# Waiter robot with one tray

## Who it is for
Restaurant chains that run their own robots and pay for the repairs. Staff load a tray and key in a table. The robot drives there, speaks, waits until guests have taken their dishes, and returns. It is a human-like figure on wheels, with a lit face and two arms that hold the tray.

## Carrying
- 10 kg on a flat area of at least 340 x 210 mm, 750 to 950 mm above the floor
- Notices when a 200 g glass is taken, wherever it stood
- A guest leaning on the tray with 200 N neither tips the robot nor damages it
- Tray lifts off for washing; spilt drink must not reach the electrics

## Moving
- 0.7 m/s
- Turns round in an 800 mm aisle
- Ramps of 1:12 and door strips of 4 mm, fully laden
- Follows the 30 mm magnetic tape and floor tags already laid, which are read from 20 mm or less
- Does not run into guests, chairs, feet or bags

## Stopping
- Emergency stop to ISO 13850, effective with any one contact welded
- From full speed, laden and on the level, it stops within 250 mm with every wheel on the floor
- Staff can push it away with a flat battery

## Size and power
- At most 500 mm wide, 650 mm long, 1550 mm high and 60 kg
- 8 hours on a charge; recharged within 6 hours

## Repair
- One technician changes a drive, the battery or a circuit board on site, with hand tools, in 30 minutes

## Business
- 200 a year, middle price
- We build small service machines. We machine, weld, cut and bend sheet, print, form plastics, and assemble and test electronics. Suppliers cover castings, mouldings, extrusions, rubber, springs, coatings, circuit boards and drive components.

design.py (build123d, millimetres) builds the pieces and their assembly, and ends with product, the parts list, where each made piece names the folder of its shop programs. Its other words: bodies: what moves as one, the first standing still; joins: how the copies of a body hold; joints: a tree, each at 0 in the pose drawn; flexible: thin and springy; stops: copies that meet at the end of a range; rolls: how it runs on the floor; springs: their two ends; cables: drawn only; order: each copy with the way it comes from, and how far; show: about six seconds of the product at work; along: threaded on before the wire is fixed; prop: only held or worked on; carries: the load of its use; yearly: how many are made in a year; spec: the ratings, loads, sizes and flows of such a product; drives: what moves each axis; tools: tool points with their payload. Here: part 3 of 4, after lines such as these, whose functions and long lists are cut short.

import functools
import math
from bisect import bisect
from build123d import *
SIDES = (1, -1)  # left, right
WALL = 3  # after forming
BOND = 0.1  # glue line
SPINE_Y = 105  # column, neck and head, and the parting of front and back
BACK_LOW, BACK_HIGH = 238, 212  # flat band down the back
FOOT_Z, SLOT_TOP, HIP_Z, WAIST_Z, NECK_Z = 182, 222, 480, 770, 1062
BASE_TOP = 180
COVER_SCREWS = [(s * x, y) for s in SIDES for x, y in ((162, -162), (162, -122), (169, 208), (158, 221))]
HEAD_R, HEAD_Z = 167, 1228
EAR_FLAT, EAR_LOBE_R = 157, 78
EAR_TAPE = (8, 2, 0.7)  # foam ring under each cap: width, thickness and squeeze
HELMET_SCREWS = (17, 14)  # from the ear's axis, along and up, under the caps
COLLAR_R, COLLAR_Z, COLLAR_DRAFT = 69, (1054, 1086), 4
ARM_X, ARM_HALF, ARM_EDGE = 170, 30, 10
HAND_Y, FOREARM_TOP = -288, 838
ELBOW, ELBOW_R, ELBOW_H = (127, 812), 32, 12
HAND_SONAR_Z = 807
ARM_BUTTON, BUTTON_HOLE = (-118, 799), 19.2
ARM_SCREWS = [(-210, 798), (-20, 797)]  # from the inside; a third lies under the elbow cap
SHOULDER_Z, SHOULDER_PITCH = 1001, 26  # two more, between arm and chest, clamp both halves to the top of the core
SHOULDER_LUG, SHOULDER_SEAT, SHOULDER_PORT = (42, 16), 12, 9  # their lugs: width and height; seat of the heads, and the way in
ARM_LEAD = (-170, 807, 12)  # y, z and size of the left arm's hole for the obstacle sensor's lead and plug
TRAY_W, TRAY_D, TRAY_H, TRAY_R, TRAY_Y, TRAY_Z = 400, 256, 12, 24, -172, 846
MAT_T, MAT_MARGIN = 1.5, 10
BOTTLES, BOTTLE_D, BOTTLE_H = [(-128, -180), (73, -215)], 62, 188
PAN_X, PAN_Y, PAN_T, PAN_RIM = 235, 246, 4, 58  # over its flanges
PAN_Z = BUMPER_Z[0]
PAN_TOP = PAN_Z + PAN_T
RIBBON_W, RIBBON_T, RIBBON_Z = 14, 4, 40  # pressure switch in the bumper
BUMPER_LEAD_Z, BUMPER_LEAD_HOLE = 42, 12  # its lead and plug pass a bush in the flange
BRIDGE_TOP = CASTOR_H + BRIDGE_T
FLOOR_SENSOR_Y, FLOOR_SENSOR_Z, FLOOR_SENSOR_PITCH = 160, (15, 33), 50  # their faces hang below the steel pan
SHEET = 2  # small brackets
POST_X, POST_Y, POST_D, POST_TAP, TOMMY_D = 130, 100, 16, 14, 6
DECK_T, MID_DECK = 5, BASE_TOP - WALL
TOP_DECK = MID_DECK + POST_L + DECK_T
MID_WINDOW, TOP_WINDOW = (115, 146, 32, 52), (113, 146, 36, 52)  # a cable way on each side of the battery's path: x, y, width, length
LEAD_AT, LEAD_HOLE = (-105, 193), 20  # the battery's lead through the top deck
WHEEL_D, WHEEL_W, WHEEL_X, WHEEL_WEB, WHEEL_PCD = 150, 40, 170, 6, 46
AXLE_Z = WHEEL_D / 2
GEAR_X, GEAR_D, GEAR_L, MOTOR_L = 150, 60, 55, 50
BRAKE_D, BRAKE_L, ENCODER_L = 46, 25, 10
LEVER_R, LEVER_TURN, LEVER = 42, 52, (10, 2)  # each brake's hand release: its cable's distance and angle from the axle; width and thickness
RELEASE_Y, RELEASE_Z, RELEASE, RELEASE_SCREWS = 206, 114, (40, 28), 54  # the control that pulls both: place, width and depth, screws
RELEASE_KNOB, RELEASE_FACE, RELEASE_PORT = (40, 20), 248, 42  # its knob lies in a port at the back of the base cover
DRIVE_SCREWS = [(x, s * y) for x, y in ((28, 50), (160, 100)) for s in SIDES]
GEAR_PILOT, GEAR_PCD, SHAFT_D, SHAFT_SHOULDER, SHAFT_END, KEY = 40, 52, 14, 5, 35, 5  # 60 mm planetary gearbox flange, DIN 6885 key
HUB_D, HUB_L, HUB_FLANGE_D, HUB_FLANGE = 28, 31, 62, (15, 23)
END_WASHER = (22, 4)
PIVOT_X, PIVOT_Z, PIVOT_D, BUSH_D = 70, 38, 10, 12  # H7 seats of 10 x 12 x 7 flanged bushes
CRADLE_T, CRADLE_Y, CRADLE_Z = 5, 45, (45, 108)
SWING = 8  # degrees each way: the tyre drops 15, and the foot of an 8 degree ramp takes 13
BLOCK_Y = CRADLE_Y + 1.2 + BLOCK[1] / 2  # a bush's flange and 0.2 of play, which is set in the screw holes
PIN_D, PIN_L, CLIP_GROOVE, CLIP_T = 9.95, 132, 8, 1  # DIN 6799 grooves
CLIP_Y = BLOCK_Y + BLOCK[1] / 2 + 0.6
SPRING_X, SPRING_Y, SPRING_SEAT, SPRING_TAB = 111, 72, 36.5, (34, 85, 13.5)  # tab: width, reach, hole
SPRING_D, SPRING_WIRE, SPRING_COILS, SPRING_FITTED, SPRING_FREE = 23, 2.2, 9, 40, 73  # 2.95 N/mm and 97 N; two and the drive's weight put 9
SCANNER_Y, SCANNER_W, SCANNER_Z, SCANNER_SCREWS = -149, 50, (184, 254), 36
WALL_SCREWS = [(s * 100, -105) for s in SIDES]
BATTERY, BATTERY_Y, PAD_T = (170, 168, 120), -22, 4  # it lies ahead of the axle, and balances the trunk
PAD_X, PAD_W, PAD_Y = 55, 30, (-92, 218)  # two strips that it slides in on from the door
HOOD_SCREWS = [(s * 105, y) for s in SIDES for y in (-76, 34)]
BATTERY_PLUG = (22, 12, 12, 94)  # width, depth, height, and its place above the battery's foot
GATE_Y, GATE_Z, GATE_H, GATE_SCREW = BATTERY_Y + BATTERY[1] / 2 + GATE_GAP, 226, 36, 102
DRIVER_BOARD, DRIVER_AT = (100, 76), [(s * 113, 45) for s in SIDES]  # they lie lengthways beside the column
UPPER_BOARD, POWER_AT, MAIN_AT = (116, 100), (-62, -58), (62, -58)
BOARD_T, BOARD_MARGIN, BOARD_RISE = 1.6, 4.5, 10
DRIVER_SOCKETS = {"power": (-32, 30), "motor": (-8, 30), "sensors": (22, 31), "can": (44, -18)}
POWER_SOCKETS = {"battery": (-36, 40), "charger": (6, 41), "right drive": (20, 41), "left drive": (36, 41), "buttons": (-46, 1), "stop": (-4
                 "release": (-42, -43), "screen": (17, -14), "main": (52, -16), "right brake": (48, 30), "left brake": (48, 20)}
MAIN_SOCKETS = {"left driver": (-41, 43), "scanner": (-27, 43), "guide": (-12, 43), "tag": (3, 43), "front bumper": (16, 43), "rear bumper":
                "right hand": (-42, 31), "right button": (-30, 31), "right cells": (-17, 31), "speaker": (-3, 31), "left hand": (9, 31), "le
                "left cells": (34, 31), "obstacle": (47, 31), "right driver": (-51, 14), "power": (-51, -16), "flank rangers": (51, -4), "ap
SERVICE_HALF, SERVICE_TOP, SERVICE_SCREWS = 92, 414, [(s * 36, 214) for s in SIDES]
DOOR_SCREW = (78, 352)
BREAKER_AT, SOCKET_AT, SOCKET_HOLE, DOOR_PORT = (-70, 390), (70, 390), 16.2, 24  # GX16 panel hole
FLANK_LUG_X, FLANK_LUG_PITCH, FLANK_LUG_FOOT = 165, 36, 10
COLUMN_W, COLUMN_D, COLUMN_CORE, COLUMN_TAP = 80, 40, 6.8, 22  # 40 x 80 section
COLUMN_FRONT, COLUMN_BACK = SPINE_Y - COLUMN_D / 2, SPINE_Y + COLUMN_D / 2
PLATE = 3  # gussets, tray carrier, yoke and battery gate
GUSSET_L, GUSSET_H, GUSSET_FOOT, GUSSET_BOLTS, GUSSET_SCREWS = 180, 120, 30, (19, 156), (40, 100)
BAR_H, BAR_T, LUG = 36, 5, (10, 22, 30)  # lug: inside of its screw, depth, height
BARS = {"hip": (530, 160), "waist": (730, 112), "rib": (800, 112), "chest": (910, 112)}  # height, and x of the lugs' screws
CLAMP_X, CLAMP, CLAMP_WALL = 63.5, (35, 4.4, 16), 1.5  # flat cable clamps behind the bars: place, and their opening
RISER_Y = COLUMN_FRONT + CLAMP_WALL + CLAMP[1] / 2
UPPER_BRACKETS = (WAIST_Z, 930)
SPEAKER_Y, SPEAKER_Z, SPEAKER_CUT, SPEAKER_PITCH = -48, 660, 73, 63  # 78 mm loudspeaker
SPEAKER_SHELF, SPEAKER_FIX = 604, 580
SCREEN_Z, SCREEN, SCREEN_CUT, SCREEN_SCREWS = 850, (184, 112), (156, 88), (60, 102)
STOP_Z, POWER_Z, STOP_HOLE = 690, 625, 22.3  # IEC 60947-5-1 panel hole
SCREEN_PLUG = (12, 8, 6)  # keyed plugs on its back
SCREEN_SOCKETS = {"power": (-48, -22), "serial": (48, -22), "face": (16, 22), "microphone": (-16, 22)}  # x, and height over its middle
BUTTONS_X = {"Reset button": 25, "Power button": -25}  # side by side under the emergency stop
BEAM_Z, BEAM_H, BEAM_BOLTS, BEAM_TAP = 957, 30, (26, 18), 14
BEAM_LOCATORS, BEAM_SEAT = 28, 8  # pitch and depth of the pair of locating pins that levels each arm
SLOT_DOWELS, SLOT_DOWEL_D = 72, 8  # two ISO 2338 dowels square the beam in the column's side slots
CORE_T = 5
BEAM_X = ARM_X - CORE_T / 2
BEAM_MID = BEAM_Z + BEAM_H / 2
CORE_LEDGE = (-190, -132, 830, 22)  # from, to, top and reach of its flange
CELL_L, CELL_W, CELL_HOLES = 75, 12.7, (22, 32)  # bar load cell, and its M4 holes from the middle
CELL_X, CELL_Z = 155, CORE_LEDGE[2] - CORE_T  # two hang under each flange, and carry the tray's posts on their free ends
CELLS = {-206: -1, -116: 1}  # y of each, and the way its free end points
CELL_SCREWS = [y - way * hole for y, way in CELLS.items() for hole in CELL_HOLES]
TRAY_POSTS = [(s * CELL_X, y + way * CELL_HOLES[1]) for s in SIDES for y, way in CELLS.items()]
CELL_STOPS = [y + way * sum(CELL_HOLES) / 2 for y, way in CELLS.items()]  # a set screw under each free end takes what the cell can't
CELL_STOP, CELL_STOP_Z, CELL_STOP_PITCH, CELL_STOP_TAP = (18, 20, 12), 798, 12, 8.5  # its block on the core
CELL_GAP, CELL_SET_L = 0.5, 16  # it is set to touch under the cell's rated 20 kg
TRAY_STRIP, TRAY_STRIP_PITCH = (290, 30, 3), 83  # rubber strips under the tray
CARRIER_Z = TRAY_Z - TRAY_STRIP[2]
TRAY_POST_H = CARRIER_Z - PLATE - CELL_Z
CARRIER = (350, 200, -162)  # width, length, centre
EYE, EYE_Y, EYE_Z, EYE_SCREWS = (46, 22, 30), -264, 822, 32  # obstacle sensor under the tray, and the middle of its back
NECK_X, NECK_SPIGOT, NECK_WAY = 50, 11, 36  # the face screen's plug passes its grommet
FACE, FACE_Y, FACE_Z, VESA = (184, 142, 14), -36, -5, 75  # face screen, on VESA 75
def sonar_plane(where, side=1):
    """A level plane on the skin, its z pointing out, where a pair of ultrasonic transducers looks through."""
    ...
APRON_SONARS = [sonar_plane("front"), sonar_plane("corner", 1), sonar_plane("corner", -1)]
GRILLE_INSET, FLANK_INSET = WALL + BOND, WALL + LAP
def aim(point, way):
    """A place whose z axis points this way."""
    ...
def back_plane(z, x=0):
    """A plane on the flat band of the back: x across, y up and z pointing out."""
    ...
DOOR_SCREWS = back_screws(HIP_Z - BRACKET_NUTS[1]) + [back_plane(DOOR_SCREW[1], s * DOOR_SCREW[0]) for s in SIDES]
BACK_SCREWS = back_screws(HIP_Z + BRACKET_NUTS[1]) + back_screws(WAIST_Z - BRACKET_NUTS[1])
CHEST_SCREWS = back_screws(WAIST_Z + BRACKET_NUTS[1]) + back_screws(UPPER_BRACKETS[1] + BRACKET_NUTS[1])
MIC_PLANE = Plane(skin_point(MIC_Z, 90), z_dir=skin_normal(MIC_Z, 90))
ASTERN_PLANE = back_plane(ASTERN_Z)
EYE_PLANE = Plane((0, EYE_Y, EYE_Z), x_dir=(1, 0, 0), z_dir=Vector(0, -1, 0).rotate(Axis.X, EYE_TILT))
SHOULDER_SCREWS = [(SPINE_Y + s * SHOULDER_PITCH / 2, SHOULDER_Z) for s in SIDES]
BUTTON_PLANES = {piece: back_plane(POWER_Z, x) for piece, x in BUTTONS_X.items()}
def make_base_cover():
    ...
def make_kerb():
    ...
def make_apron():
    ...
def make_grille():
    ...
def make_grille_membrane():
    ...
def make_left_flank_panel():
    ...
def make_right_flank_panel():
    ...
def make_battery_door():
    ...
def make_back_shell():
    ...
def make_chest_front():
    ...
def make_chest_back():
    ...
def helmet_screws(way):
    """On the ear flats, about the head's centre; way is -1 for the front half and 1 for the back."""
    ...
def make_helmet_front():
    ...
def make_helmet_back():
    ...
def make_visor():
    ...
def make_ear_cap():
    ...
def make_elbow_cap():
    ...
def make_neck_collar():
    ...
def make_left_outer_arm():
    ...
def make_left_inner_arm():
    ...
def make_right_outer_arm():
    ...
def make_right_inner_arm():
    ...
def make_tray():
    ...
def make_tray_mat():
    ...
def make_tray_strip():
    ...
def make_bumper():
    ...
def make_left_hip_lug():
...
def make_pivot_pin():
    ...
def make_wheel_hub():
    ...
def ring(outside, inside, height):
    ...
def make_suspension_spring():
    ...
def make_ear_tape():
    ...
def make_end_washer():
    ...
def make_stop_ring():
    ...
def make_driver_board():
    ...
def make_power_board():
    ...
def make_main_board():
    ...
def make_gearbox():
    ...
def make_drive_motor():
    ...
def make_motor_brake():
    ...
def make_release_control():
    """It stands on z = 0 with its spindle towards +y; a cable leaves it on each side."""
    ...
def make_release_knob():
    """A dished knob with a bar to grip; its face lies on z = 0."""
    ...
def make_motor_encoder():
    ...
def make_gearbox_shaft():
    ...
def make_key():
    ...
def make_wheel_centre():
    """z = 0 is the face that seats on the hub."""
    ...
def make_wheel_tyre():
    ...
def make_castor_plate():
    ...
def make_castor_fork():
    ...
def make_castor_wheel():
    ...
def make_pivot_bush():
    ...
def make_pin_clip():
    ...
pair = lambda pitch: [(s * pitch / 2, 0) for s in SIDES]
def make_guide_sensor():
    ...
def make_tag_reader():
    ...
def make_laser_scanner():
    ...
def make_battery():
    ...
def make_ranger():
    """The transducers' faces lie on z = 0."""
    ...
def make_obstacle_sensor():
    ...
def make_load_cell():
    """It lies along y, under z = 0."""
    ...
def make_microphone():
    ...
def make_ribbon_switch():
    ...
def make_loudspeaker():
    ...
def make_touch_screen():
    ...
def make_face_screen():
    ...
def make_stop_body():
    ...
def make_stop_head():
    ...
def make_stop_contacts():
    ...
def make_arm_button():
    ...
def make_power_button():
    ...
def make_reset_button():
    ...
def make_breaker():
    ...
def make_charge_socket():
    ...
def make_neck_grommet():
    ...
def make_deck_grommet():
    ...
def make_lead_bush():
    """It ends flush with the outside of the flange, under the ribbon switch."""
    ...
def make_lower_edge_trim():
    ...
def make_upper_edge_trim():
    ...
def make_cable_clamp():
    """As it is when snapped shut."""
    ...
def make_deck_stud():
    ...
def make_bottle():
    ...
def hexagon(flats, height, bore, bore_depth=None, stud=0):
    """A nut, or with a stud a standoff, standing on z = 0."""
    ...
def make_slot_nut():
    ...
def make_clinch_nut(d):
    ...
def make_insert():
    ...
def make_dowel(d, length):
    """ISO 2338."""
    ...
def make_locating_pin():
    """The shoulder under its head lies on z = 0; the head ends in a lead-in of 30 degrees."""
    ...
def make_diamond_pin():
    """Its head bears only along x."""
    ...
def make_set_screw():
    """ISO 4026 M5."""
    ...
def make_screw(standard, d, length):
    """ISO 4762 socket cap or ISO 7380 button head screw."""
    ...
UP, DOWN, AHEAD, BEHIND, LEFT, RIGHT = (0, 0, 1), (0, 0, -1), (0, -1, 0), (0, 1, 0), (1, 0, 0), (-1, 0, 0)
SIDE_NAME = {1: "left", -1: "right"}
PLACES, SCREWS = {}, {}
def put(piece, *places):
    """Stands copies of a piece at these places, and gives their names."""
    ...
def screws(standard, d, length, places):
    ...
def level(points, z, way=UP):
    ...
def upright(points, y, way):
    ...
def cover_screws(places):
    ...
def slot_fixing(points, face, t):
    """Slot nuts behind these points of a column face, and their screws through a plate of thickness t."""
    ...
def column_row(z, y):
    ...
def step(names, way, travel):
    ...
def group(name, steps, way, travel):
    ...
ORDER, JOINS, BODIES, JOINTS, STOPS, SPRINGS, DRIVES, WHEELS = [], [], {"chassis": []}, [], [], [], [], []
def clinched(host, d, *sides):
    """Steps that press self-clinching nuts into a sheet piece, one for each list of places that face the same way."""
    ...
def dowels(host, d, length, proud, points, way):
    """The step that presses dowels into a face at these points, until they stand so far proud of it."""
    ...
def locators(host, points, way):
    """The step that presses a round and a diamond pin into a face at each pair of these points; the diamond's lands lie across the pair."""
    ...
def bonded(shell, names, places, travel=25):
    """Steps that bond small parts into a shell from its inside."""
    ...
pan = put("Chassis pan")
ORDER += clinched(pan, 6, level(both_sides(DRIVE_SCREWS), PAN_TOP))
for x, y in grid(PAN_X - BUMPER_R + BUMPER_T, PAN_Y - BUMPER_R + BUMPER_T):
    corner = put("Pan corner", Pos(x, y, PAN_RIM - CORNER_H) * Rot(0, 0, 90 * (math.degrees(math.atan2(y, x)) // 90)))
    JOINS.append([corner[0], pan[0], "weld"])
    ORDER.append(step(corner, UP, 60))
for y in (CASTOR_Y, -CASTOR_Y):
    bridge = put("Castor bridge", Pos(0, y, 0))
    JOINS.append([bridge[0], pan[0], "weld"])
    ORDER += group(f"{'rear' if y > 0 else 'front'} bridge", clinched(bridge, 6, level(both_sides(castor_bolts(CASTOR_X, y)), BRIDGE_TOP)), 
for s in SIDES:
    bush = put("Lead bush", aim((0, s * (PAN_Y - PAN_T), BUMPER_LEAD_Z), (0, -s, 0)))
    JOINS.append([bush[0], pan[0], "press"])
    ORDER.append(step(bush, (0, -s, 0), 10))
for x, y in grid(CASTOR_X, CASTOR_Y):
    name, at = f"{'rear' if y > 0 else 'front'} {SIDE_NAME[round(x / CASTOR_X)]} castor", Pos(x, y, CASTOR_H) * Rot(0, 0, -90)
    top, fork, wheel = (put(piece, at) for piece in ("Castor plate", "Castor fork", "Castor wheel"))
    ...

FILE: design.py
# Drives: each is built on its plate and goes in from below; the right one is the left one turned about z
for s in SIDES:
    name, turn, out = SIDE_NAME[s], Rot(0, 0, 90 - 90 * s), (s, 0, 0)
    axle = lambda x: turn * Plane((x, 0, AXLE_Z), x_dir=BEHIND, z_dir=LEFT).location
    circle = lambda x, pcd: [axle(x) * p for p in PolarLocations(pcd / 2, 4, 45).local_locations]
    hub_x = GEAR_X + SHAFT_SHOULDER
    under = lambda points: level([(s * x, y) for x, y in points], PAN_Z - PAN_T, DOWN)
    plate, cradle = put("Drive plate", turn * Pos(0, 0, PAN_Z - PAN_T)), put("Drive cradle", turn)
    bushes = put("Pivot bush", *[aim((s * PIVOT_X, e * CRADLE_Y, PIVOT_Z), (0, e, 0)) for e in SIDES])
    gearbox, shaft = (put(piece, axle(GEAR_X)) for piece in ("Gearbox", "Gearbox shaft"))
    motor = [put(piece, axle(GEAR_X))[0] for piece in ("Drive motor", "Motor brake", "Motor encoder")]
    flange_screws = screws("ISO4762", 5, 12, circle(GEAR_X + CRADLE_T, GEAR_PCD))
    key = put("Key", turn * Pos(GEAR_X + 20, 0, AXLE_Z + SHAFT_D / 2 - 3))
    hub = put("Wheel hub", axle(hub_x) * Rot(0, 0, 90))
    washer = put("End washer", axle(hub_x + HUB_L))
    end_screw = screws("ISO7380", 5, 16, [axle(hub_x + HUB_L + END_WASHER[1])])
    centre, tyre = put("Wheel centre", axle(hub_x + HUB_FLANGE[1])), put("Wheel tyre", axle(WHEEL_X))
    wheel_screws = screws("ISO4762", 5, 14, circle(hub_x + HUB_FLANGE[1] + WHEEL_WEB, WHEEL_PCD))
    seats = [(s * SPRING_X, e * SPRING_Y) for e in SIDES]
    rings, bolts = (put(piece, *[Pos(*p, PAN_Z) for p in seats]) for piece in ("Stop ring", "Spring bolt"))
    coils = put("Suspension spring", *[Pos(*p, SPRING_SEAT) for p in seats])
    blocks = put("Pivot block", *[Pos(s * PIVOT_X, e * BLOCK_Y, PAN_Z) for e in SIDES])
    pin = put("Pivot pin", aim((s * PIVOT_X, 0, PIVOT_Z), BEHIND))
    clips = put("Pin clip", *[Plane((s * PIVOT_X, e * CLIP_Y, PIVOT_Z), x_dir=DOWN, z_dir=(0, e, 0)) for e in SIDES])
    BODIES.update({f"{name} cradle": cradle + bushes + gearbox + motor + flange_screws,
                   f"{name} drive wheel": shaft + key + hub + washer + end_screw + centre + tyre + wheel_screws})
    JOINS += [[b, cradle[0], "press"] for b in bushes] + [[r, plate[0], "glue"] for r in rings]
    # On a flat floor the cradle stays at 0; it drops to its stop rings only over a dip
    JOINTS += [{"name": f"{name} suspension", "type": "hinge", "on": "chassis", "moves": f"{name} cradle", "at": [s * PIVOT_X, 0, PIVOT_Z], "axis": [0, -s, 0], "range": [-SWING, SWING]},
               {"name": f"{name} wheel", "type": "hinge", "on": f"{name} cradle", "moves": f"{name} drive wheel", "at": [s * WHEEL_X, 0, AXLE_Z], "axis": LEFT}]
    STOPS += [{"joint": f"{name} suspension", "at": at, "between": [cradle[0], stop[0]]} for at, stop in ((-SWING, rings), (SWING, bolts))]
    SPRINGS += [{"copy": c, "from": [f"{name} cradle", [*p, SPRING_SEAT]], "to": ["chassis", [*p, SPRING_SEAT + SPRING_FITTED]]} for c, p in zip(coils, seats)]
    DRIVES.append({"joint": f"{name} wheel", "by": [gearbox[0], shaft[0]], "rated": 5, "peak": 10, "speed": 600, "brake": True})
    WHEELS.append([f"{name} wheel", tyre[0]])
    # A fixture holds the spring bolts down against their springs while their screws go in
    ORDER += [*group(f"{name} drive", [
        {"put": cradle}, step(bushes[:1], BEHIND, 10), step(bushes[1:], AHEAD, 10), step(gearbox + motor + shaft, (-s, 0, 0), 140), step(flange_screws, out, 40),
        step(key, UP, 50), step(hub, out, 35), step(washer, out, 10), step(end_screw, out, 15), step(centre + tyre, out, 50), step(wheel_screws, out, 30),
        step(pin, AHEAD, PIN_L + 30), step(blocks[:1], BEHIND, 50), step(blocks[1:], AHEAD, 50), step(clips, UP, 100),
        *group(f"{name} plate", [{"put": plate}, step(rings, UP, 15)], DOWN, 40), step(screws("ISO7380", 5, 12, under(BLOCK_HOLES)), DOWN, 30),
        step(coils, UP, 130), step(bolts, UP, 140), step(screws("ISO7380", 6, 16, level(seats, PAN_Z - PAN_T, DOWN)), DOWN, 35)], DOWN, 160),
        step(screws("ISO7380", 6, 14, under(DRIVE_SCREWS)), DOWN, 35)]

# Guide sensor in front and tag reader behind: they go into the pan from below, and look down
for piece, y in (("Guide sensor", -FLOOR_SENSOR_Y), ("Tag reader", FLOOR_SENSOR_Y)):
    ORDER += [*group(piece.lower(), [{"put": put("Floor sensor bracket", Pos(0, y, 0))}, step(put(piece, Pos(0, y, FLOOR_SENSOR_Z[1]) * Rot(180, 0, 0)), DOWN, 30),
                                     step(cover_screws(level([(x, y) for x, _ in pair(FLOOR_SENSOR_PITCH)], FLOOR_SENSOR_Z[1] + SHEET)), UP, 15)], DOWN, 50),
              step(screws("ISO7380", 4, 6, level([(u, y + v) for u, v in FLOOR_BRACKET_HOLES], PAN_Z - SHEET, DOWN)), DOWN, 30)]


def boards(piece, centres, size, turn=0):
    """Steps that stand boards on the top deck."""
    places = [Pos(*at, TOP_DECK + BOARD_RISE) * Rot(0, 0, turn) for at in centres]
    feet = [tuple((place * Pos(*p)).position)[:2] for place in places for p in board_holes(size)]
    return [step(put("Board standoff", *level(feet, TOP_DECK)), UP, 20), step(put(piece, *places), UP, 30),
            step(screws("ISO7380", 3, 8, level(feet, TOP_DECK + BOARD_RISE + BOARD_T)), UP, 15)]


def edge_trims(piece, window, z):
    return step(put(piece, *[Pos(*p, z - DECK_T) for p in both_sides([window[:2]])]), UP, 20)


# The brakes' hand release stands on the rear bridge
ORDER += [step(put("Release control", Pos(0, RELEASE_Y, BRIDGE_TOP)) + put("Release knob", aim((0, RELEASE_FACE, RELEASE_Z), BEHIND)), UP, 50),
          step(cover_screws(level(RELEASE_HOLES, BRIDGE_TOP + PLATE)), UP, 50)]

# Middle deck, base cover and bumpers
corners = grid(POST_X, POST_Y)
middle_deck, pads = put("Middle deck", Pos(0, 0, MID_DECK - DECK_T)), put("Battery pad", *[Pos(s * PAD_X, sum(PAD_Y) / 2, MID_DECK) for s in SIDES])
cover, kerb = put("Base cover"), put("Kerb", Pos(0, 0, BASE_TOP))
JOINS += [*([pad, middle_deck[0], "glue"] for pad in pads), [kerb[0], cover[0], "glue"]]
ORDER += [step(put("Deck post", *[Pos(*p, PAN_TOP) for p in corners]), UP, 150), step(screws("ISO7380", 6, 16, level(corners, PAN_Z, DOWN)), DOWN, 25),
          step(put("Deck stud", *level(corners, MID_DECK + 10)), UP, 30), step(middle_deck, UP, 30), step(pads, UP, 20),
          edge_trims("Lower edge trim", MID_WINDOW, MID_DECK),
          step(cover, UP, 150), step(screws("ISO7380", 4, 10, level(COVER_SCREWS, BASE_TOP)), UP, 15), step(kerb, UP, 20),
          *group("scanner", [{"put": put("Scanner wall")}, step(put("Laser scanner", Pos(0, SCANNER_Y, SCANNER_Z[1]) * Rot(180, 0, 0)), AHEAD, 60),
                             step(screws("ISO7380", 3, 8, level([(x, SCANNER_Y) for x, _ in pair(SCANNER_SCREWS)], SCANNER_Z[1] + SHEET)), UP, 15)], UP, 100),
          step(cover_screws(level(WALL_SCREWS, MID_DECK + SHEET)), UP, 15),
          *group("hood", clinched(put("Battery hood"), 4, upright([(s * GATE_SCREW, GATE_Z) for s in SIDES], GATE_Y - SHEET, AHEAD)), UP, 140),
          step(cover_screws(level(HOOD_SCREWS, MID_DECK + SHEET)), UP, 15),
          step(put("Deck post", *[Pos(*p, MID_DECK) for p in corners]), UP, 150)]
for s in SIDES:
    at = Pos(0, 0, RIBBON_Z) * Rot(0, 0, 90 - 90 * s)
    bumper, ribbon = put("Bumper", at), put("Ribbon switch", at)
    JOINS += [[bumper[0], pan[0], "glue"], [ribbon[0], pan[0], "glue"]]
    ORDER += [step(ribbon, (0, -s, 0), 270), step(bumper, (0, -s, 0), 270)]

# Mast: top deck, column, gussets and the brackets of the shells
gusset_fixings = [slot_fixing([(s * COLUMN_W / 2, SPINE_Y, TOP_DECK + z) for z in GUSSET_SCREWS], (s, 0, 0), PLATE) for s in SIDES]
bar_fixings = [slot_fixing(column_row(z, COLUMN_FRONT), AHEAD, BAR_T) for z, _ in BARS.values()]
speaker_fixing = slot_fixing(column_row(SPEAKER_FIX, COLUMN_FRONT), AHEAD, SHEET)
bracket_fixings = [slot_fixing(column_row(z, COLUMN_BACK), BEHIND, SHEET) for z in (HIP_Z, *UPPER_BRACKETS)]
slot_nuts = [n for nuts, _ in gusset_fixings + bar_fixings + [speaker_fixing] + bracket_fixings for n in nuts]
column = put("Column", Pos(0, SPINE_Y, TOP_DECK))
mast = [{"put": column}, *[locators(column, points, (0, face, 0)) for face, points in COLUMN_LOCATORS.items()], step(slot_nuts, UP, BEAM_Z - TOP_DECK),
        step(put("Top deck", Pos(0, 0, TOP_DECK - DECK_T)), DOWN, 20), step(screws("ISO4762", 8, 20, [aim(p, DOWN) for p in column_row(TOP_DECK - DECK_T, SPINE_Y)]), DOWN, 30)]
for s, (_, fixing) in zip(SIDES, gusset_fixings):
    mast += [step(put("Gusset", Pos(s * COLUMN_W / 2, SPINE_Y, TOP_DECK) * Rot(0, 0, 90 - 90 * s)), (s, 0, 0), 150), step(fixing, (s, 0, 0), 20)]
mast += [step(screws("ISO7380", 6, 16, level(GUSSET_HOLES, TOP_DECK + PLATE)), UP, 20), step(put("Lock nut M6", *level(GUSSET_HOLES, TOP_DECK - DECK_T, DOWN)), DOWN, 15)]
ORDER += [*group("mast", mast, UP, 100), step(screws("ISO7380", 6, 16, level(corners, TOP_DECK)), UP, 20),
          edge_trims("Upper edge trim", TOP_WINDOW, TOP_DECK), step(put("Deck grommet", Pos(*LEAD_AT, TOP_DECK)), UP, 20),
          *boards("Power board", [POWER_AT], UPPER_BOARD), *boards("Main board", [MAIN_AT], UPPER_BOARD), *boards("Driver board", DRIVER_AT, DRIVER_BOARD, 90)]
for piece, (z, _), (_, fixing) in zip(("Hip bar", "Chest bar", "Chest bar", "Chest bar"), BARS.values(), bar_fixings):
    bar, clamps = put(piece, Plane((0, COLUMN_FRONT, z), x_dir=LEFT, z_dir=AHEAD)), put("Cable clamp", *[Pos(s * CLAMP_X, RISER_Y, z) for s in SIDES])
    JOINS += [[n, bar[0], "glue"] for n in clamps]
    ORDER += [step(bar, AHEAD, 250), step(fixing, AHEAD, 20), step(clamps, BEHIND, 60)]
speaker_holes = [(x, SPEAKER_Z + z) for x, z in grid(SPEAKER_PITCH / 2, SPEAKER_PITCH / 2)]
ORDER += [step(put("Speaker bracket"), AHEAD, 150), step(speaker_fixing[1], AHEAD, 20),
          step(put("Loudspeaker", Plane((0, SPEAKER_Y, SPEAKER_Z), x_dir=LEFT, z_dir=AHEAD)), AHEAD, 50),
          step(screws("ISO7380", 3, 8, upright(speaker_holes, SPEAKER_Y - 1, AHEAD)), AHEAD, 15),
          step(put("Lock nut M3", *upright(speaker_holes, SPEAKER_Y + SHEET, BEHIND)), BEHIND, 15)]


def clinch_nuts(host, points, back):
    """Self-clinching nuts on the inside of a bracket that lies against the back shells."""
    return clinched(host, 4, upright(points, back - WALL - SHEET, AHEAD))


for piece, z, back, (_, fixing) in zip(("Hip bracket", "Chest bracket", "Chest bracket"), (HIP_Z, *UPPER_BRACKETS), (BACK_LOW, BACK_HIGH, BACK_HIGH), bracket_fixings):
    bracket = put(piece, Pos(0, COLUMN_BACK, z))
    ORDER += [*group(f"bracket at {z}", clinch_nuts(bracket, [(x, z + up) for x, up in bracket_nuts(back)], back), BEHIND, 130), step(fixing, BEHIND, 120)]
on_service = lambda at, depth: back_plane(at[1], at[0]).offset(-WALL - depth)
service_panel = put("Service panel")
service = clinch_nuts(service_panel, [(s * DOOR_SCREW[0], DOOR_SCREW[1]) for s in SIDES], BACK_LOW) + bonded(service_panel, put("Ranger", ASTERN_PLANE), [ASTERN_PLANE])
service += [step(put("Breaker", on_service(BREAKER_AT, SHEET)) + put("Charge socket", on_service(SOCKET_AT, SHEET)), AHEAD, 25),
            step(put("Panel nut", on_service(BREAKER_AT, 0), on_service(SOCKET_AT, 0)), BEHIND, 20)]
ORDER += [*group("service panel", service, BEHIND, 80), step(cover_screws(level(SERVICE_SCREWS, TOP_DECK + SHEET)), UP, 12)]

# Shoulders and neck
neck = [(s * NECK_X, SPINE_Y) for s in SIDES]
beam = put("Shoulder beam", Pos(0, SPINE_Y, BEAM_MID))
beam_pins = [locators(beam, [(s * BEAM_X, SPINE_Y + e * BEAM_LOCATORS / 2, BEAM_MID) for e in SIDES], (s, 0, 0)) for s in SIDES]
beam_pins.append(dowels(beam, SLOT_DOWEL_D, 20, 8, [(s * SLOT_DOWELS / 2, SPINE_Y, BEAM_Z) for s in SIDES], DOWN))
ORDER += [*group("shoulders", [{"put": beam}, *beam_pins, step(put("Neck post", *[Pos(*p, BEAM_Z + BEAM_H) for p in neck]), UP, 20),
                               step(screws("ISO4762", 6, 40, level(neck, BEAM_Z, DOWN)), DOWN, 45)], UP, 30),
          step(screws("ISO4762", 8, 50, [aim(p, UP) for p in column_row(BEAM_Z + BEAM_H, SPINE_Y)]), UP, 55)]


def inserts(hosts, places):
    names = put("Insert", *places)
    JOINS.extend([n, host, "press"] for n, host in zip(names, hosts))  # knurled, and melted in with a hot tip
    return names

# Arms: each half carries its own bosses and its shoulder lug; the outer one is hooked over the hand's transducer
for s in SIDES:
    title, at, turn, out, into = SIDE_NAME[s].title(), Pos(s * ARM_X, 0, 0), Rot(0, 0, 90 - 90 * s), (s, 0, 0), (-s, 0, 0)
    across = lambda x, points, way: [aim((s * (ARM_X + x), y, z), way) for y, z in points]
    inner, outer = put(f"{title} inner arm", at), put(f"{title} outer arm", at)
    halves = []
    for shell, way, sleeves, bosses in ((inner, -1, ARM_SCREWS, [ELBOW]), (outer, 1, [ELBOW], ARM_SCREWS)):
        towards_core = (-s * way, 0, 0)
        sleeve, boss = (put(piece, *across(way * (ARM_HALF - WALL), points, towards_core)) for piece, points in (("Arm sleeve", sleeves), ("Arm boss", bosses)))
        lug = put(f"{'Outer' if way > 0 else 'Inner'} shoulder lug", Pos(s * ARM_X, SPINE_Y, SHOULDER_Z) * turn)
        JOINS += [[n, shell[0], "glue"] for n in sleeve + boss + lug]
        hosts, seats = (boss + 2 * lug, bosses + SHOULDER_SCREWS) if way > 0 else (boss, bosses)
        halves.append([{"put": shell}, step(sleeve + boss + lug, towards_core, 70), step(inserts(hosts, across(way * CORE_T / 2, seats, towards_core)), towards_core, 12)])
    hand = [Plane((s * ARM_X, HAND_Y + 1, HAND_SONAR_Z), x_dir=LEFT, z_dir=AHEAD)]
    halves[0] += bonded(inner, put("Ranger", *hand), hand, 20)
    halves[1] += [step(put("Arm button", *across(ARM_HALF, [ARM_BUTTON], out)), out, 45), step(put("Button nut", *across(ARM_HALF - WALL, [ARM_BUTTON], into)), into, 40)]
    elbow_cap = put("Elbow cap", *across(ARM_HALF + BOND, [ELBOW], out))
    JOINS.append([elbow_cap[0], outer[0], "glue"])  # tape, which peels off for the screw under it
    core = [{"put": put(f"{title} arm core", at)}, step(put("Load cell", *[Pos(s * CELL_X, y, CELL_Z) for y in CELLS]), DOWN, 60),
            step(screws("ISO7380", 4, 16, level([(s * CELL_X, y) for y in CELL_SCREWS], CORE_LEDGE[2])), UP, 20),
            step(put("Cell stop", *[Pos(s * BEAM_X, y, CELL_STOP_Z) * turn for y in CELL_STOPS]), into, 30),
            step(screws("ISO7380", 4, 12, across(CORE_T / 2, CELL_STOP_SCREWS, out)), out, 15),
            step(put("Set screw M5x16", *level([(s * CELL_X, y) for y in CELL_STOPS], CELL_Z - CELL_W - CELL_GAP - CELL_SET_L, DOWN)), DOWN, 25)]
    ORDER += [*group(f"{SIDE_NAME[s]} inner arm", halves[0], out, 100), *group(f"{SIDE_NAME[s]} core", core, out, 60),
              step(screws("ISO4762", 6, 16, across(CORE_T / 2, [(SPINE_Y + y, BEAM_MID + z) for y, z in grid(BEAM_BOLTS[0] / 2, BEAM_BOLTS[1] / 2)], out)), out, 30),
              {"group": f"{SIDE_NAME[s]} outer arm", "steps": halves[1]}, {"put": [f"@{SIDE_NAME[s]} outer arm"], "path": [[0, -3, 0], [s * 60, 0, 0]]},
              step(screws("ISO7380", 4, 40, across(-ARM_HALF, ARM_SCREWS, into)), into, 45), step(screws("ISO7380", 4, 40, across(ARM_HALF, [ELBOW], out)), out, 45),
              step(screws("ISO7380", 4, 25, across(-CORE_T / 2 - SHOULDER_SEAT, SHOULDER_SCREWS, into)), into, 80), step(elbow_cap, out, 20)]

# Flank panels, apron and chest front: screwed from the inside through their lugs
for s in SIDES:
    title = SIDE_NAME[s].title()
    panel, lug = put(f"{title} flank panel"), put(f"{title} flank lug")
    eyes = [sonar_plane(where, s).offset(-FLANK_INSET) for where in ("flank", "rear")]
    JOINS.append([lug[0], panel[0], "glue"])
    ORDER += [{"group": f"{SIDE_NAME[s]} flank", "steps": [{"put": panel}, step(lug, (-s, 0, 0), 90), *bonded(panel, put("Ranger", *eyes), eyes)]},
              {"put": [f"@{SIDE_NAME[s]} flank"], "path": [[0, 0, 3], [s * 120, 0, 0]]},
              step(screws("ISO7380", 4, 16, level([p for p in FLANK_LUG_HOLES if s * p[0] > 0], TOP_DECK + FLANK_LUG_FOOT)), UP, 20)]


def front_shell(piece, levels, fittings):
    """The lugs are bonded in a jig that has the bars' holes and the deck's notches, and takes the shell by its trimmed edges."""
    shell = put(piece)
    lugs = [put(f"{SIDE_NAME[s].title()} {name} lug")[0] for name in levels for s in SIDES]
    points = [(s * BARS[name][1], BARS[name][0]) for name in levels for s in SIDES]
    JOINS.extend([n, shell[0], "glue"] for n in lugs)
    steps = [{"put": shell}, *fittings(shell), step(lugs, BEHIND, 60), step(inserts(lugs, upright(points, COLUMN_FRONT - BAR_T, BEHIND)), BEHIND, 12)]
    return [*group(piece.lower(), steps, AHEAD, 420), step(screws("ISO7380", 4, 12, upright(points, COLUMN_FRONT, BEHIND)), BEHIND, 15)]


def apron_fittings(apron):
    grille = put("Grille")
    return [*bonded(apron, grille, [Plane.XZ], 250), *bonded(grille, put("Grille membrane"), [Plane.XZ], 250), *bonded(apron, put("Ranger", *APRON_SONARS), APRON_SONARS),
            *bonded(apron, put("Left foot lug") + put("Right foot lug"), [Plane.XZ] * 2, 60)]


ORDER += front_shell("Apron", ("hip", "waist"), apron_fittings)
ORDER += front_shell("Chest front", ("rib", "chest"), lambda shell: bonded(shell, put("Microphone", MIC_PLANE), [MIC_PLANE], 12))

# Back shells, with the controls: each is held a hand's length off while its leads are plugged in
stop_plane, screen_plane = back_plane(STOP_Z), back_plane(SCREEN_Z)
outward, inward = tuple(stop_plane.z_dir), tuple(-stop_plane.z_dir)
screen_screws = [screen_plane.location * Pos(x, y, -WALL) * Rot(180, 0, 0) for x, y in grid(SCREEN_SCREWS[0] / 2, SCREEN_SCREWS[1] / 2)]
ORDER += [*group("back", [{"put": put("Back shell")}, step(put("Stop body", stop_plane) + put("Stop head", stop_plane), outward, 20),
                          step(put("Stop ring nut", stop_plane.location * Pos(0, 0, -WALL) * Rot(180, 0, 0)), inward, 20), step(put("Stop contacts", stop_plane), inward, 20),
                          step([put(piece, plane)[0] for piece, plane in BUTTON_PLANES.items()], outward, 45),
                          step(put("Button nut", *[plane.location * Pos(0, 0, -WALL) * Rot(180, 0, 0) for plane in BUTTON_PLANES.values()]), inward, 40)], BEHIND, 150),
          step(cover_screws(BACK_SCREWS), BEHIND, 12),
          *group("chest back", [{"put": put("Chest back")}, step(put("Touch screen", screen_plane), BEHIND, 35), step(screws("ISO7380", 3, 8, screen_screws), AHEAD, 12)], BEHIND, 150),
          step(cover_screws(CHEST_SCREWS), BEHIND, 12)]

# Head
HEAD = Pos(0, SPINE_Y, HEAD_Z)
helmet_front, visor, helmet_back = (put(piece, HEAD) for piece in ("Helmet front", "Visor", "Helmet back"))
ear_tapes, ear_caps = (put(piece, *[HEAD * aim((s * (EAR_FLAT - EAR_TAPE[2] + out), 0, 0), (s, 0, 0)) for s in SIDES]) for piece, out in (("Ear tape", 0), ("Ear cap", EAR_TAPE[1])))
JOINS.append([visor[0], helmet_front[0], "glue"])
JOINS += [[tape, other, "glue"] for tape, ear in zip(ear_tapes, ear_caps) for other in (helmet_back[0], ear)]  # it sticks to both halves, and peels off
# The screws draw the ear flats' 0.4 of draft flat against the yoke
helmet_fixing = lambda way: [step(screws("ISO7380", 4, 10, [HEAD * p for p in helmet_screws(way) if s * p.position.X > 0]), (s, 0, 0), 15) for s in SIDES]
yoke_nuts = [[HEAD * aim((s * (YOKE_X - PLATE), y, z), (-s, 0, 0)) for y, z in grid(*HELMET_SCREWS)] for s in SIDES]
NECK_TOP = COLLAR_Z[1] + PLATE + SHEET
ORDER += [step(put("Neck collar", Pos(0, SPINE_Y, COLLAR_Z[0])), UP, 50), *group("yoke", clinched(put("Head yoke", HEAD), 4, *yoke_nuts), UP, 30),
          step(put("Face bracket", HEAD), UP, 30), step(screws("ISO7380", 6, 16, level(neck, NECK_TOP)), UP, 20), step(put("Neck grommet", Pos(0, SPINE_Y, NECK_TOP)), UP, 20),
          step(put("Face screen", Plane((0, SPINE_Y + FACE_Y, HEAD_Z + FACE_Z), x_dir=LEFT, z_dir=AHEAD)), AHEAD, 30),
          step(cover_screws(upright([(x, HEAD_Z + FACE_Z + z) for x, z in grid(VESA / 2, VESA / 2)], SPINE_Y + FACE_Y + SHEET, BEHIND)), BEHIND, 12),
          *group("face", [{"put": helmet_front}, step(visor, BEHIND, 180)], AHEAD, 180), *helmet_fixing(-1),
          step(helmet_back, BEHIND, 180), *helmet_fixing(1), *[step([names[k]], way, 25) for names in (ear_tapes, ear_caps) for k, way in enumerate((LEFT, RIGHT))]]

# Battery and its door
gate, gate_pad = (put(piece, Plane((0, GATE_Y, GATE_Z), x_dir=RIGHT, z_dir=way)) for piece, way in (("Battery gate", BEHIND), ("Gate pad", AHEAD)))
JOINS.append([gate_pad[0], gate[0], "glue"])
ORDER += [step(put("Battery", Pos(0, BATTERY_Y, MID_DECK + PAD_T)), BEHIND, 380), *group("gate", [{"put": gate}, step(gate_pad, AHEAD, 10)], BEHIND, 200),
          step(cover_screws(upright([(s * GATE_SCREW, GATE_Z) for s in SIDES], GATE_Y + PLATE, BEHIND)), BEHIND, 40),
          step(put("Battery door"), BEHIND, 40), step(cover_screws(DOOR_SCREWS), BEHIND, 12)]

# Tray: it has no holes and lifts off to be washed. Its carrier stands on the four load cells, which weigh the order wherever it is put.
carrier, tray, mat = put("Tray carrier"), put("Tray", Pos(0, TRAY_Y, TRAY_Z)), put("Tray mat", Pos(0, TRAY_Y, TRAY_Z + WALL))
strips = put("Tray strip", *[Pos(0, CARRIER[2] + k * TRAY_STRIP_PITCH, CARRIER_Z) for k in (-1, 0, 1)])
bottles = put("Bottle", *[Pos(*p, TRAY_Z + WALL + MAT_T) for p in BOTTLES])
JOINS += [[n, carrier[0], "glue"] for n in strips] + [[tray[0], n, "rests"] for n in strips] + [[mat[0], tray[0], "rests"]] + [[n, mat[0], "rests"] for n in bottles]
ORDER += [step(put("Tray post", *level(TRAY_POSTS, CELL_Z)), UP, 30),
          *group("carrier", [{"put": carrier}, step(put("Obstacle sensor", EYE_PLANE), EYE_PLANE.z_dir, 20),
                             step(cover_screws([aim(EYE_PLANE.from_local_coords((x, 0, -PLATE)), -EYE_PLANE.z_dir) for x, _ in pair(EYE_SCREWS)]), -EYE_PLANE.z_dir, 45),
                             step(strips, UP, 10)], UP, 50),
          step(cover_screws(level(TRAY_POSTS, CARRIER_Z)), UP, 12), step(tray, UP, 30), step(mat, UP, 30), step(bottles, UP, 20)]

# ================================================================ Cables

def cable(d, *corners, end_on="chassis"):
    """A cable through these corners, each rounded to five diameters or what its legs allow."""
    points = [Vector(c) for c in corners]
    legs = [b - a for a, b in zip(points, points[1:])]
    ways = [leg.normalized() for leg in legs]
    bends = [0, *(math.tan(math.radians(a.get_angle(b)) / 2) for a, b in zip(ways, ways[1:])), 0]
    room = [leg.length / (bends[k] + bends[k + 1] or 1) for k, leg in enumerate(legs)]
    stops = [(points[0], ways[0])]
    for k in range(1, len(legs)):
        back = bends[k] * min(5 * d, room[k - 1], room[k])
        stops += [(points[k] - ways[k - 1] * back, ways[k - 1]), (points[k] + ways[k] * back, ways[k])]
    stops.append((points[-1], ways[-1]))
    stops = [stop for stop, after in zip(stops, stops[1:]) if (after[0] - stop[0]).length > 1] + stops[-1:]
    return {"d": d, "finish": "black rubber",
            "through": [[end_on if k == len(stops) - 1 else "chassis", [round(v, 2) for v in p], [round(v, 4) for v in way]] for k, (p, way) in enumerate(stops)]}


def from_board(at, sockets, turn=0):
    """Gives the corners of a lead that rises from a socket of this board, or so far beside its middle, to a height."""
    def rise(name, z, beside=0):
        x, y, _ = Vector(at) + (Vector(sockets[name]) + (beside, 0)).rotate(Axis.Z, turn)
        return run(x, y, TOP_DECK + BOARD_RISE + BOARD_T, z)
    return rise


def run(x, y, *heights):
    return [(x, y, z) for z in heights]


def from_ranger(plane, side, z):
    plug = plane.from_local_coords((3 * side, 0, -17))
    return run(plug.X, plug.Y, plug.Z + 3, z)


def behind(plane, depth):
    """The last leg into the terminals of something that is set in a shell."""
    return [plane.from_local_coords((0, 0, -depth - reach)) for reach in (26, 0)]


def service_loop(x, down, up, top, bottom):
    """A lead that comes over at one height and hangs in a U between two places along y, so that its shell can come 200 off before it is unplugged."""
    return [*run(x, down, top, bottom), (x, up, bottom)]


def to_screen(socket, reach):
    x, up = SCREEN_SOCKETS[socket]
    return [(x, SCREEN_BACK - SCREEN_PLUG[2] - off, SCREEN_Z + up) for off in (reach, 0)]


def down_way(side, across, along, top, bottom):
    """Through the cable ways of both decks, so far from the middle of the lower one."""
    return run(side * (MID_WINDOW[0] + across), MID_WINDOW[1] + along, top, bottom)


power, main = from_board(POWER_AT, POWER_SOCKETS), from_board(MAIN_AT, MAIN_SOCKETS)
driver = {s: from_board(at, DRIVER_SOCKETS, 90) for s, at in zip(SIDES, DRIVER_AT)}
PLUG_Y, PLUG_Z = BATTERY_Y + BATTERY[1] / 2 + BATTERY_PLUG[1], MID_DECK + PAD_T + BATTERY_PLUG[3]
(BREAKER_X, SERVICE_Z), SERVICE_Y = BREAKER_AT, BACK_LOW - WALL - SHEET
MOTOR_TAIL, SCREEN_BACK = GEAR_X - GEAR_L - MOTOR_L, BACK_HIGH - 28

SUPPLY = [
    cable(7, *[(0, y, PLUG_Z) for y in (PLUG_Y, LEAD_AT[1])], *run(*LEAD_AT, PLUG_Z, 440), (-88, 140, 440), (-88, 140, SERVICE_Z + 8),
          *[(BREAKER_X - 6, y, SERVICE_Z + 8) for y in (170, SERVICE_Y - 38)]),
    cable(7, *power("battery", 382), *[(BREAKER_X + 6, y, SERVICE_Z - 8) for y in (150, SERVICE_Y - 38)]),
    cable(5, *power("charger", 425), (-24, 48, 440), (SOCKET_AT[0], 48, 440), (SOCKET_AT[0], 190, SERVICE_Z), (SOCKET_AT[0], SERVICE_Y - 12, SERVICE_Z)),
    cable(5, *power("right drive", 396), (-60, 13, 396), *driver[-1]("power", 396)[::-1]),
    cable(5, *power("left drive", 378), (-8, 13, 378), *driver[1]("power", 378)[::-1]),
    cable(3.5, *power("main", 372), *main("power", 372)[::-1]),
    cable(3, *power("release", 404), (-130, -20, 404), *down_way(-1, -8, 8, 404, 158), (-30, 150, 158), *[(0, y, RELEASE_Z) for y in (160, RELEASE_Y - RELEASE[1] / 2 - 6)]),
    cable(4, *power("stop", 484), *run(-65.5, RISER_Y, 484, 764), *service_loop(-65.5, 116, 142, 764, 580), (-30, 138, 678), *behind(stop_plane, 55)),
    cable(4, *power("screen", 466), *run(-48.5, RISER_Y, 466, 778), *service_loop(-54, 130, 160, 778, 690), (-54, 160, 800), *to_screen("power", 22))]
for k, (piece, plane) in enumerate(BUTTON_PLANES.items()):  # two pairs share one plug
    x, high = -71 - 5 * k, 476 - 6 * k
    SUPPLY.append(cable(3, *power("buttons", high, 4 - 8 * k), *run(x, RISER_Y, high, 760), *service_loop(x - 4, 112, 156, 760, 545 + 12 * k),
                        (BUTTONS_X[piece], 160, 545 + 12 * k), *behind(plane, 37)))

MOTORS = [cable(3, *main("left driver", 368), (30, 2, 368), (131, 2, 368), *driver[1]("can", 368)[::-1]),
          cable(3, *main("right driver", 414), (-50, 40, 414), *driver[-1]("can", 414)[::-1])]
for s in SIDES:  # each lies in a loop under the middle deck, so that the drive drops clear of the pan before it is unplugged and unhooked
    side, cradle = SIDE_NAME[s], f"{SIDE_NAME[s]} cradle"
    loop = lambda lane, x, y, z: [(s * lane, 90, z), (s * lane, y, z), (s * x, y, z)]
    plug = lambda x, z, high: run(s * x, 0, z, AXLE_Z + high)
    phases, encoder, brake = MOTOR_TAIL + 14, MOTOR_TAIL - BRAKE_L - ENCODER_L / 2, MOTOR_TAIL - BRAKE_L / 2
    over = 420 + 8 * s
    _, y, z = Vector(0, LEVER_R, 0).rotate(Axis.X, LEVER_TURN)
    MOTORS += [cable(6, *driver[s]("motor", 384), *down_way(s, 6, -15, 384, 148), *loop(104, phases, -70, 148), *plug(phases, 148, 36), end_on=cradle),
               cable(5, *driver[s]("sensors", 396), *down_way(s, 6, -5, 396, 136), (s * 100, 130, 136), *loop(94, encoder, -50, 136), *plug(encoder, 136, 29), end_on=cradle),
               cable(3, *power(f"{side} brake", over), (s * 75, 0, over), *down_way(s, -2, -4, over, 163), *loop(84, brake, -60, 163), *plug(brake, 163, 29), end_on=cradle),
               cable(5, *[(s * x, RELEASE_Y, RELEASE_Z) for x in (RELEASE[0] / 2, 106)], (s * 106, 110, 122), (s * 106, s * y, 122),
                     *[(s * x, s * y, AXLE_Z + z) for x in (62, MOTOR_TAIL - BRAKE_L + 2 + LEVER[1])], end_on=cradle)]

SENSORS = [
    cable(4, *main("scanner", 404), (60, 30, 404), *down_way(1, -8, -16, 404, 300), (105, 80, 280), (105, -113, 280), (60, -113, 280), (0, -110, SCANNER_Z[1] - 18), (0, SCANNER_Y + SCANNER_W / 2, SCANNER_Z[1] - 18)),
    cable(4, *main("guide", 410), (66, 30, 410), *down_way(1, -8, -6, 410, 156), (0, 110, 156), (0, -110, 156), *run(0, -FLOOR_SENSOR_Y + 22, 90, 70), *run(0, -FLOOR_SENSOR_Y, 56, FLOOR_SENSOR_Z[1])),
    cable(4, *main("tag", 416), (72, 30, 416), *down_way(1, -8, 4, 416, 130), (40, 140, 130), *run(0, FLOOR_SENSOR_Y - 22, 90, 70), *run(0, FLOOR_SENSOR_Y, 56, FLOOR_SENSOR_Z[1])),
    cable(3, *main("front bumper", 422), *down_way(1, -8, 14, 422, 150), (60, 150, 150), (7, 110, 150), (7, -110, 150), (8, -146, 70), *[(0, y, BUMPER_LEAD_Z) for y in (-222, -PAN_Y)]),
    cable(3, *main("rear bumper", 434), *down_way(1, 6, 6, 434, 98), (60, 146, 98), (30, 146, 70), (20, 190, 60), *[(0, y, BUMPER_LEAD_Z) for y in (222, PAN_Y)]),
    cable(3, *main("speaker", 560), (56, 20, SPEAKER_Z), (0, 20, SPEAKER_Z), (0, SPEAKER_Y + 34, SPEAKER_Z)),
    cable(4, *main("panel", 470), *run(48.5, RISER_Y, 470, 778), *service_loop(54, 130, 160, 778, 690), (54, 160, 800), *to_screen("serial", 22)),
    cable(6, *to_screen("face", 22)[::-1], (16, 156, 770), *run(-18, 139, 770, 1000), *run(0, SPINE_Y, 1040, HEAD_Z + FACE_Z), (0, SPINE_Y + FACE_Y + 8, HEAD_Z + FACE_Z)),
    cable(3, *to_screen("microphone", 10)[::-1], (-16, 168, 770), *run(-29, 152, 770, 1005), *behind(MIC_PLANE, 6))]
flank_eye = lambda where, s: sonar_plane(where, s).offset(-FLANK_INSET)
for socket, chain in (("flank rangers", [flank_eye("flank", 1), flank_eye("rear", 1), ASTERN_PLANE]),
                      ("apron rangers", [APRON_SONARS[k] for k in (1, 0, 2)] + [flank_eye("flank", -1), flank_eye("rear", -1)])):
    way = 1 if socket == "flank rangers" else -1
    starts = [main(socket, 375)] + [from_ranger(plane, way, 375) for plane in chain]
    SENSORS += [cable(3, *start, *from_ranger(plane, -way, 375)[::-1]) for start, plane in zip(starts, chain)]

# The arms' leads climb in the clamps beside the column, pass under the shoulder beam and run down each arm
ARMS = []
for s in SIDES:
    (lead_y, lead_z, _), (front, rear), sole, under = ARM_LEAD, CELLS, CELL_Z - CELL_W, CARRIER_Z - PLATE - 3
    leads = [(f"{SIDE_NAME[s]} hand", 164, [(164, -243, lead_z), *[(ARM_X - 5, y, HAND_SONAR_Z) for y in (-255, HAND_Y + 21)]]),
             (f"{SIDE_NAME[s]} cells", 160, [(160, rear + 18, lead_z), (159, rear + 8, sole)]),
             (f"{SIDE_NAME[s]} button", 150, [(150, ARM_BUTTON[0] + 18, lead_z), (149, *ARM_BUTTON), (ARM_X + ARM_HALF - 37, *ARM_BUTTON)])]
    if s > 0:
        leads.append(("obstacle", 146, [(146, lead_y - 3, lead_z), (120, lead_y - 3, lead_z), (95, lead_y - 3, under), (0, -215, under), *behind(EYE_PLANE, 0)]))
    for k, (socket, lane, tail) in enumerate(leads):
        x, y, high = 53 + 4 * k, SPINE_Y + 6 - 6 * k, 482 + 6 * k
        way = [*run(x, RISER_Y, high, 924), (x, y, BEAM_Z - 9), *run(lane, y, BEAM_Z - 9, lead_z), *tail]
        ARMS.append(cable(3, *main(socket, high), *[(s * x, y, z) for x, y, z in way]))
    link = [(rear - 8, sole), (rear - 18, lead_z), (front + 18, lead_z), (front + 8, sole)]  # an arm's two cells lie in parallel
    ARMS.append(cable(3, *[(s * CELL_X, y, z) for y, z in link]))

CABLES = SUPPLY + MOTORS + SENSORS + ARMS
SWIVELS = [joint["name"] for joint in JOINTS if joint["name"].endswith("swivel")]


def copies(piece, shape):
    return [place * shape for place in PLACES[piece]]


if __name__ == "__main__":
    assembly = Compound(children=[
        *copies("Chassis pan", make_chassis_pan()),  # Chassis pan
        *copies("Clinch nut M6", make_clinch_nut(6)),  # Clinch nut M6
        *copies("Castor bridge", make_castor_bridge()),  # Castor bridge
        *copies("Pan corner", make_pan_corner()),  # Pan corner
        *copies("Lead bush", make_lead_bush()),  # Lead bush
        *copies("Castor plate", make_castor_plate()),  # Castor plate
        *copies("Castor fork", make_castor_fork()),  # Castor fork
        *copies("Castor wheel", make_castor_wheel()),  # Castor wheel
        *copies("Drive plate", make_drive_plate()),  # Drive plate
        *copies("Drive cradle", make_drive_cradle()),  # Drive cradle
        *copies("Pivot bush", make_pivot_bush()),  # Pivot bush
        *copies("Gearbox", make_gearbox()),  # Gearbox
        *copies("Gearbox shaft", make_gearbox_shaft()),  # Gearbox shaft
        *copies("Drive motor", make_drive_motor()),  # Drive motor
        *copies("Motor brake", make_motor_brake()),  # Motor brake
        *copies("Motor encoder", make_motor_encoder()),  # Motor encoder
        *copies("Key", make_key()),  # Key
        *copies("Wheel hub", make_wheel_hub()),  # Wheel hub
        *copies("End washer", make_end_washer()),  # End washer
        *copies("Wheel centre", make_wheel_centre()),  # Wheel centre
        *copies("Wheel tyre", make_wheel_tyre()),  # Wheel tyre
        *copies("Stop ring", make_stop_ring()),  # Stop ring
        *copies("Spring bolt", make_spring_bolt()),  # Spring bolt
        *copies("Suspension spring", make_suspension_spring()),  # Suspension spring
        *copies("Pivot block", make_pivot_block()),  # Pivot block
        *copies("Pivot pin", make_pivot_pin()),  # Pivot pin
        *copies("Pin clip", make_pin_clip()),  # Pin clip
        *copies("Floor sensor bracket", make_floor_sensor_bracket()),  # Floor sensor bracket
        *copies("Guide sensor", make_guide_sensor()),  # Guide sensor
        *copies("Tag reader", make_tag_reader()),  # Tag reader
        *copies("Release control", make_release_control()),  # Release control
        *copies("Release knob", make_release_knob()),  # Release knob
        *copies("Middle deck", make_middle_deck()),  # Middle deck
        *copies("Battery pad", make_battery_pad()),  # Battery pad
        *copies("Deck post", make_deck_post()),  # Deck post
        *copies("Deck stud", make_deck_stud()),  # Deck stud
        *copies("Lower edge trim", make_lower_edge_trim()),  # Lower edge trim
        *copies("Board standoff", hexagon(5.5, BOARD_RISE, 3, 7.5, 6)),  # Board standoff
        *copies("Driver board", make_driver_board()),  # Driver board
        *copies("Base cover", make_base_cover()),  # Base cover
        *copies("Kerb", make_kerb()),  # Kerb
        *copies("Battery hood", make_battery_hood()),  # Battery hood
        *copies("Clinch nut M4", make_clinch_nut(4)),  # Clinch nut M4
        *copies("Scanner wall", make_scanner_wall()),  # Scanner wall
        *copies("Laser scanner", make_laser_scanner()),  # Laser scanner
        *copies("Bumper", make_bumper()),  # Bumper
        *copies("Ribbon switch", make_ribbon_switch()),  # Ribbon switch
        *copies("Slot nut", make_slot_nut()),  # Slot nut
        *copies("Column", make_column()),  # Column
        *copies("Locating pin", make_locating_pin()),  # Locating pin
        *copies("Diamond pin", make_diamond_pin()),  # Diamond pin
        *copies("Top deck", make_top_deck()),  # Top deck
        *copies("Gusset", make_gusset()),  # Gusset
        *copies("Lock nut M6", hexagon(10, 7, 6)),  # Lock nut M6
        *copies("Upper edge trim", make_upper_edge_trim()),  # Upper edge trim
        *copies("Deck grommet", make_deck_grommet()),  # Deck grommet
        *copies("Power board", make_power_board()),  # Power board
        *copies("Main board", make_main_board()),  # Main board
        *copies("Hip bar", make_hip_bar()),  # Hip bar
        *copies("Cable clamp", make_cable_clamp()),  # Cable clamp
        *copies("Chest bar", make_chest_bar()),  # Chest bar
        *copies("Speaker bracket", make_speaker_bracket()),  # Speaker bracket
        *copies("Loudspeaker", make_loudspeaker()),  # Loudspeaker
        *copies("Lock nut M3", hexagon(5.5, 4, 3)),  # Lock nut M3
        *copies("Hip bracket", make_hip_bracket()),  # Hip bracket
        *copies("Chest bracket", make_chest_bracket()),  # Chest bracket
        *copies("Service panel", make_service_panel()),  # Service panel
        *copies("Breaker", make_breaker()),  # Breaker
        *copies("Charge socket", make_charge_socket()),  # Charge socket
        *copies("Panel nut", hexagon(18, 2, 16)),  # Panel nut
        *copies("Shoulder beam", make_shoulder_beam()),  # Shoulder beam
        *copies("Dowel 8x20", make_dowel(8, 20)),  # Dowel 8x20
        *copies("Neck post", make_neck_post()),  # Neck post
        *copies("Left inner arm", make_left_inner_arm()),  # Left inner arm
        *copies("Left outer arm", make_left_outer_arm()),  # Left outer arm

        *copies("Arm sleeve", make_arm_sleeve()),  # Arm sleeve
        *copies("Arm boss", make_arm_boss()),  # Arm boss
        *copies("Inner shoulder lug", make_inner_shoulder_lug()),  # Inner shoulder lug
        *copies("Outer shoulder lug", make_outer_shoulder_lug()),  # Outer shoulder lug
        *copies("Insert", make_insert()),  # Insert
        *copies("Ranger", make_ranger()),  # Ranger
        *copies("Arm button", make_arm_button()),  # Arm button
        *copies("Button nut", hexagon(22, 3, 19)),  # Button nut
        *copies("Elbow cap", make_elbow_cap()),  # Elbow cap
        *copies("Left arm core", make_left_arm_core()),  # Left arm core
        *copies("Load cell", make_load_cell()),  # Load cell
        *copies("Cell stop", make_cell_stop()),  # Cell stop
        *copies("Set screw M5x16", make_set_screw()),  # Set screw M5x16
        *copies("Right inner arm", make_right_inner_arm()),  # Right inner arm
        *copies("Right outer arm", make_right_outer_arm()),  # Right outer arm
        *copies("Right arm core", make_right_arm_core()),  # Right arm core
        *copies("Left flank panel", make_left_flank_panel()),  # Left flank panel
        *copies("Left flank lug", make_left_flank_lug()),  # Left flank lug
        *copies("Right flank panel", make_right_flank_panel()),  # Right flank panel
        *copies("Right flank lug", make_right_flank_lug()),  # Right flank lug
        *copies("Apron", make_apron()),  # Apron
        *copies("Left hip lug", make_left_hip_lug()),  # Left hip lug
        *copies("Right hip lug", make_right_hip_lug()),  # Right hip lug
        *copies("Left waist lug", make_left_waist_lug()),  # Left waist lug
        *copies("Right waist lug", make_right_waist_lug()),  # Right waist lug
        *copies("Left foot lug", make_left_foot_lug()),  # Left foot lug
        *copies("Right foot lug", make_right_foot_lug()),  # Right foot lug
        *copies("Grille", make_grille()),  # Grille
        *copies("Grille membrane", make_grille_membrane()),  # Grille membrane
        *copies("Chest front", make_chest_front()),  # Chest front
        *copies("Left rib lug", make_left_rib_lug()),  # Left rib lug
        *copies("Right rib lug", make_right_rib_lug()),  # Right rib lug
        *copies("Left chest lug", make_left_chest_lug()),  # Left chest lug
        *copies("Right chest lug", make_right_chest_lug()),  # Right chest lug
        *copies("Microphone", make_microphone()),  # Microphone
        *copies("Back shell", make_back_shell()),  # Back shell
        *copies("Stop body", make_stop_body()),  # Stop body
        *copies("Stop head", make_stop_head()),  # Stop head
        *copies("Stop ring nut", ring(29, 22, 6)),  # Stop ring nut
        *copies("Stop contacts", make_stop_contacts()),  # Stop contacts
        *copies("Power button", make_power_button()),  # Power button
        *copies("Reset button", make_reset_button()),  # Reset button
        *copies("Chest back", make_chest_back()),  # Chest back
        *copies("Touch screen", make_touch_screen()),  # Touch screen
        *copies("Helmet front", make_helmet_front()),  # Helmet front
        *copies("Visor", make_visor()),  # Visor
        *copies("Helmet back", make_helmet_back()),  # Helmet back
        *copies("Ear tape", make_ear_tape()),  # Ear tape
        *copies("Ear cap", make_ear_cap()),  # Ear cap
        *copies("Neck collar", make_neck_collar()),  # Neck collar
        *copies("Head yoke", make_head_yoke()),  # Head yoke
        *copies("Face bracket", make_face_bracket()),  # Face bracket
        *copies("Neck grommet", make_neck_grommet()),  # Neck grommet
        *copies("Face screen", make_face_screen()),  # Face screen
        *copies("Battery gate", make_battery_gate()),  # Battery gate
        *copies("Gate pad", make_gate_pad()),  # Gate pad
        *copies("Battery", make_battery()),  # Battery
        *copies("Battery door", make_battery_door()),  # Battery door
        *copies("Tray carrier", make_tray_carrier()),  # Tray carrier
        *copies("Tray strip", make_tray_strip()),  # Tray strip
        *copies("Tray", make_tray()),  # Tray
        *copies("Tray mat", make_tray_mat()),  # Tray mat
        *copies("Bottle", make_bottle()),  # Bottle
        *copies("Tray post", hexagon(7, TRAY_POST_H, 4, 6.5, 8)),  # Tray post
        *copies("Obstacle sensor", make_obstacle_sensor()),  # Obstacle sensor
        *copies("Socket screw M6x12", make_screw("ISO4762", 6, 12)),  # Socket screw M6x12
        *copies("Socket screw M5x12", make_screw("ISO4762", 5, 12)),  # Socket screw M5x12
        *copies("Button screw M5x16", make_screw("ISO7380", 5, 16)),  # Button screw M5x16
        *copies("Socket screw M5x14", make_screw("ISO4762", 5, 14)),  # Socket screw M5x14
        *copies("Button screw M5x12", make_screw("ISO7380", 5, 12)),  # Button screw M5x12
        *copies("Button screw M6x16", make_screw("ISO7380", 6, 16)),  # Button screw M6x16
        *copies("Button screw M6x14", make_screw("ISO7380", 6, 14)),  # Button screw M6x14
        *copies("Button screw M4x8", make_screw("ISO7380", 4, 8)),  # Button screw M4x8
        *copies("Button screw M4x6", make_screw("ISO7380", 4, 6)),  # Button screw M4x6
        *copies("Button screw M3x8", make_screw("ISO7380", 3, 8)),  # Button screw M3x8
        *copies("Button screw M6x12", make_screw("ISO7380", 6, 12)),  # Button screw M6x12
        *copies("Socket screw M8x20", make_screw("ISO4762", 8, 20)),  # Socket screw M8x20
        *copies("Socket screw M6x40", make_screw("ISO4762", 6, 40)),  # Socket screw M6x40
        *copies("Socket screw M8x50", make_screw("ISO4762", 8, 50)),  # Socket screw M8x50
        *copies("Socket screw M6x16", make_screw("ISO4762", 6, 16)),  # Socket screw M6x16
        *copies("Button screw M4x40", make_screw("ISO7380", 4, 40)),  # Button screw M4x40
        *copies("Button screw M4x25", make_screw("ISO7380", 4, 25)),  # Button screw M4x25
        *copies("Button screw M4x16", make_screw("ISO7380", 4, 16)),  # Button screw M4x16
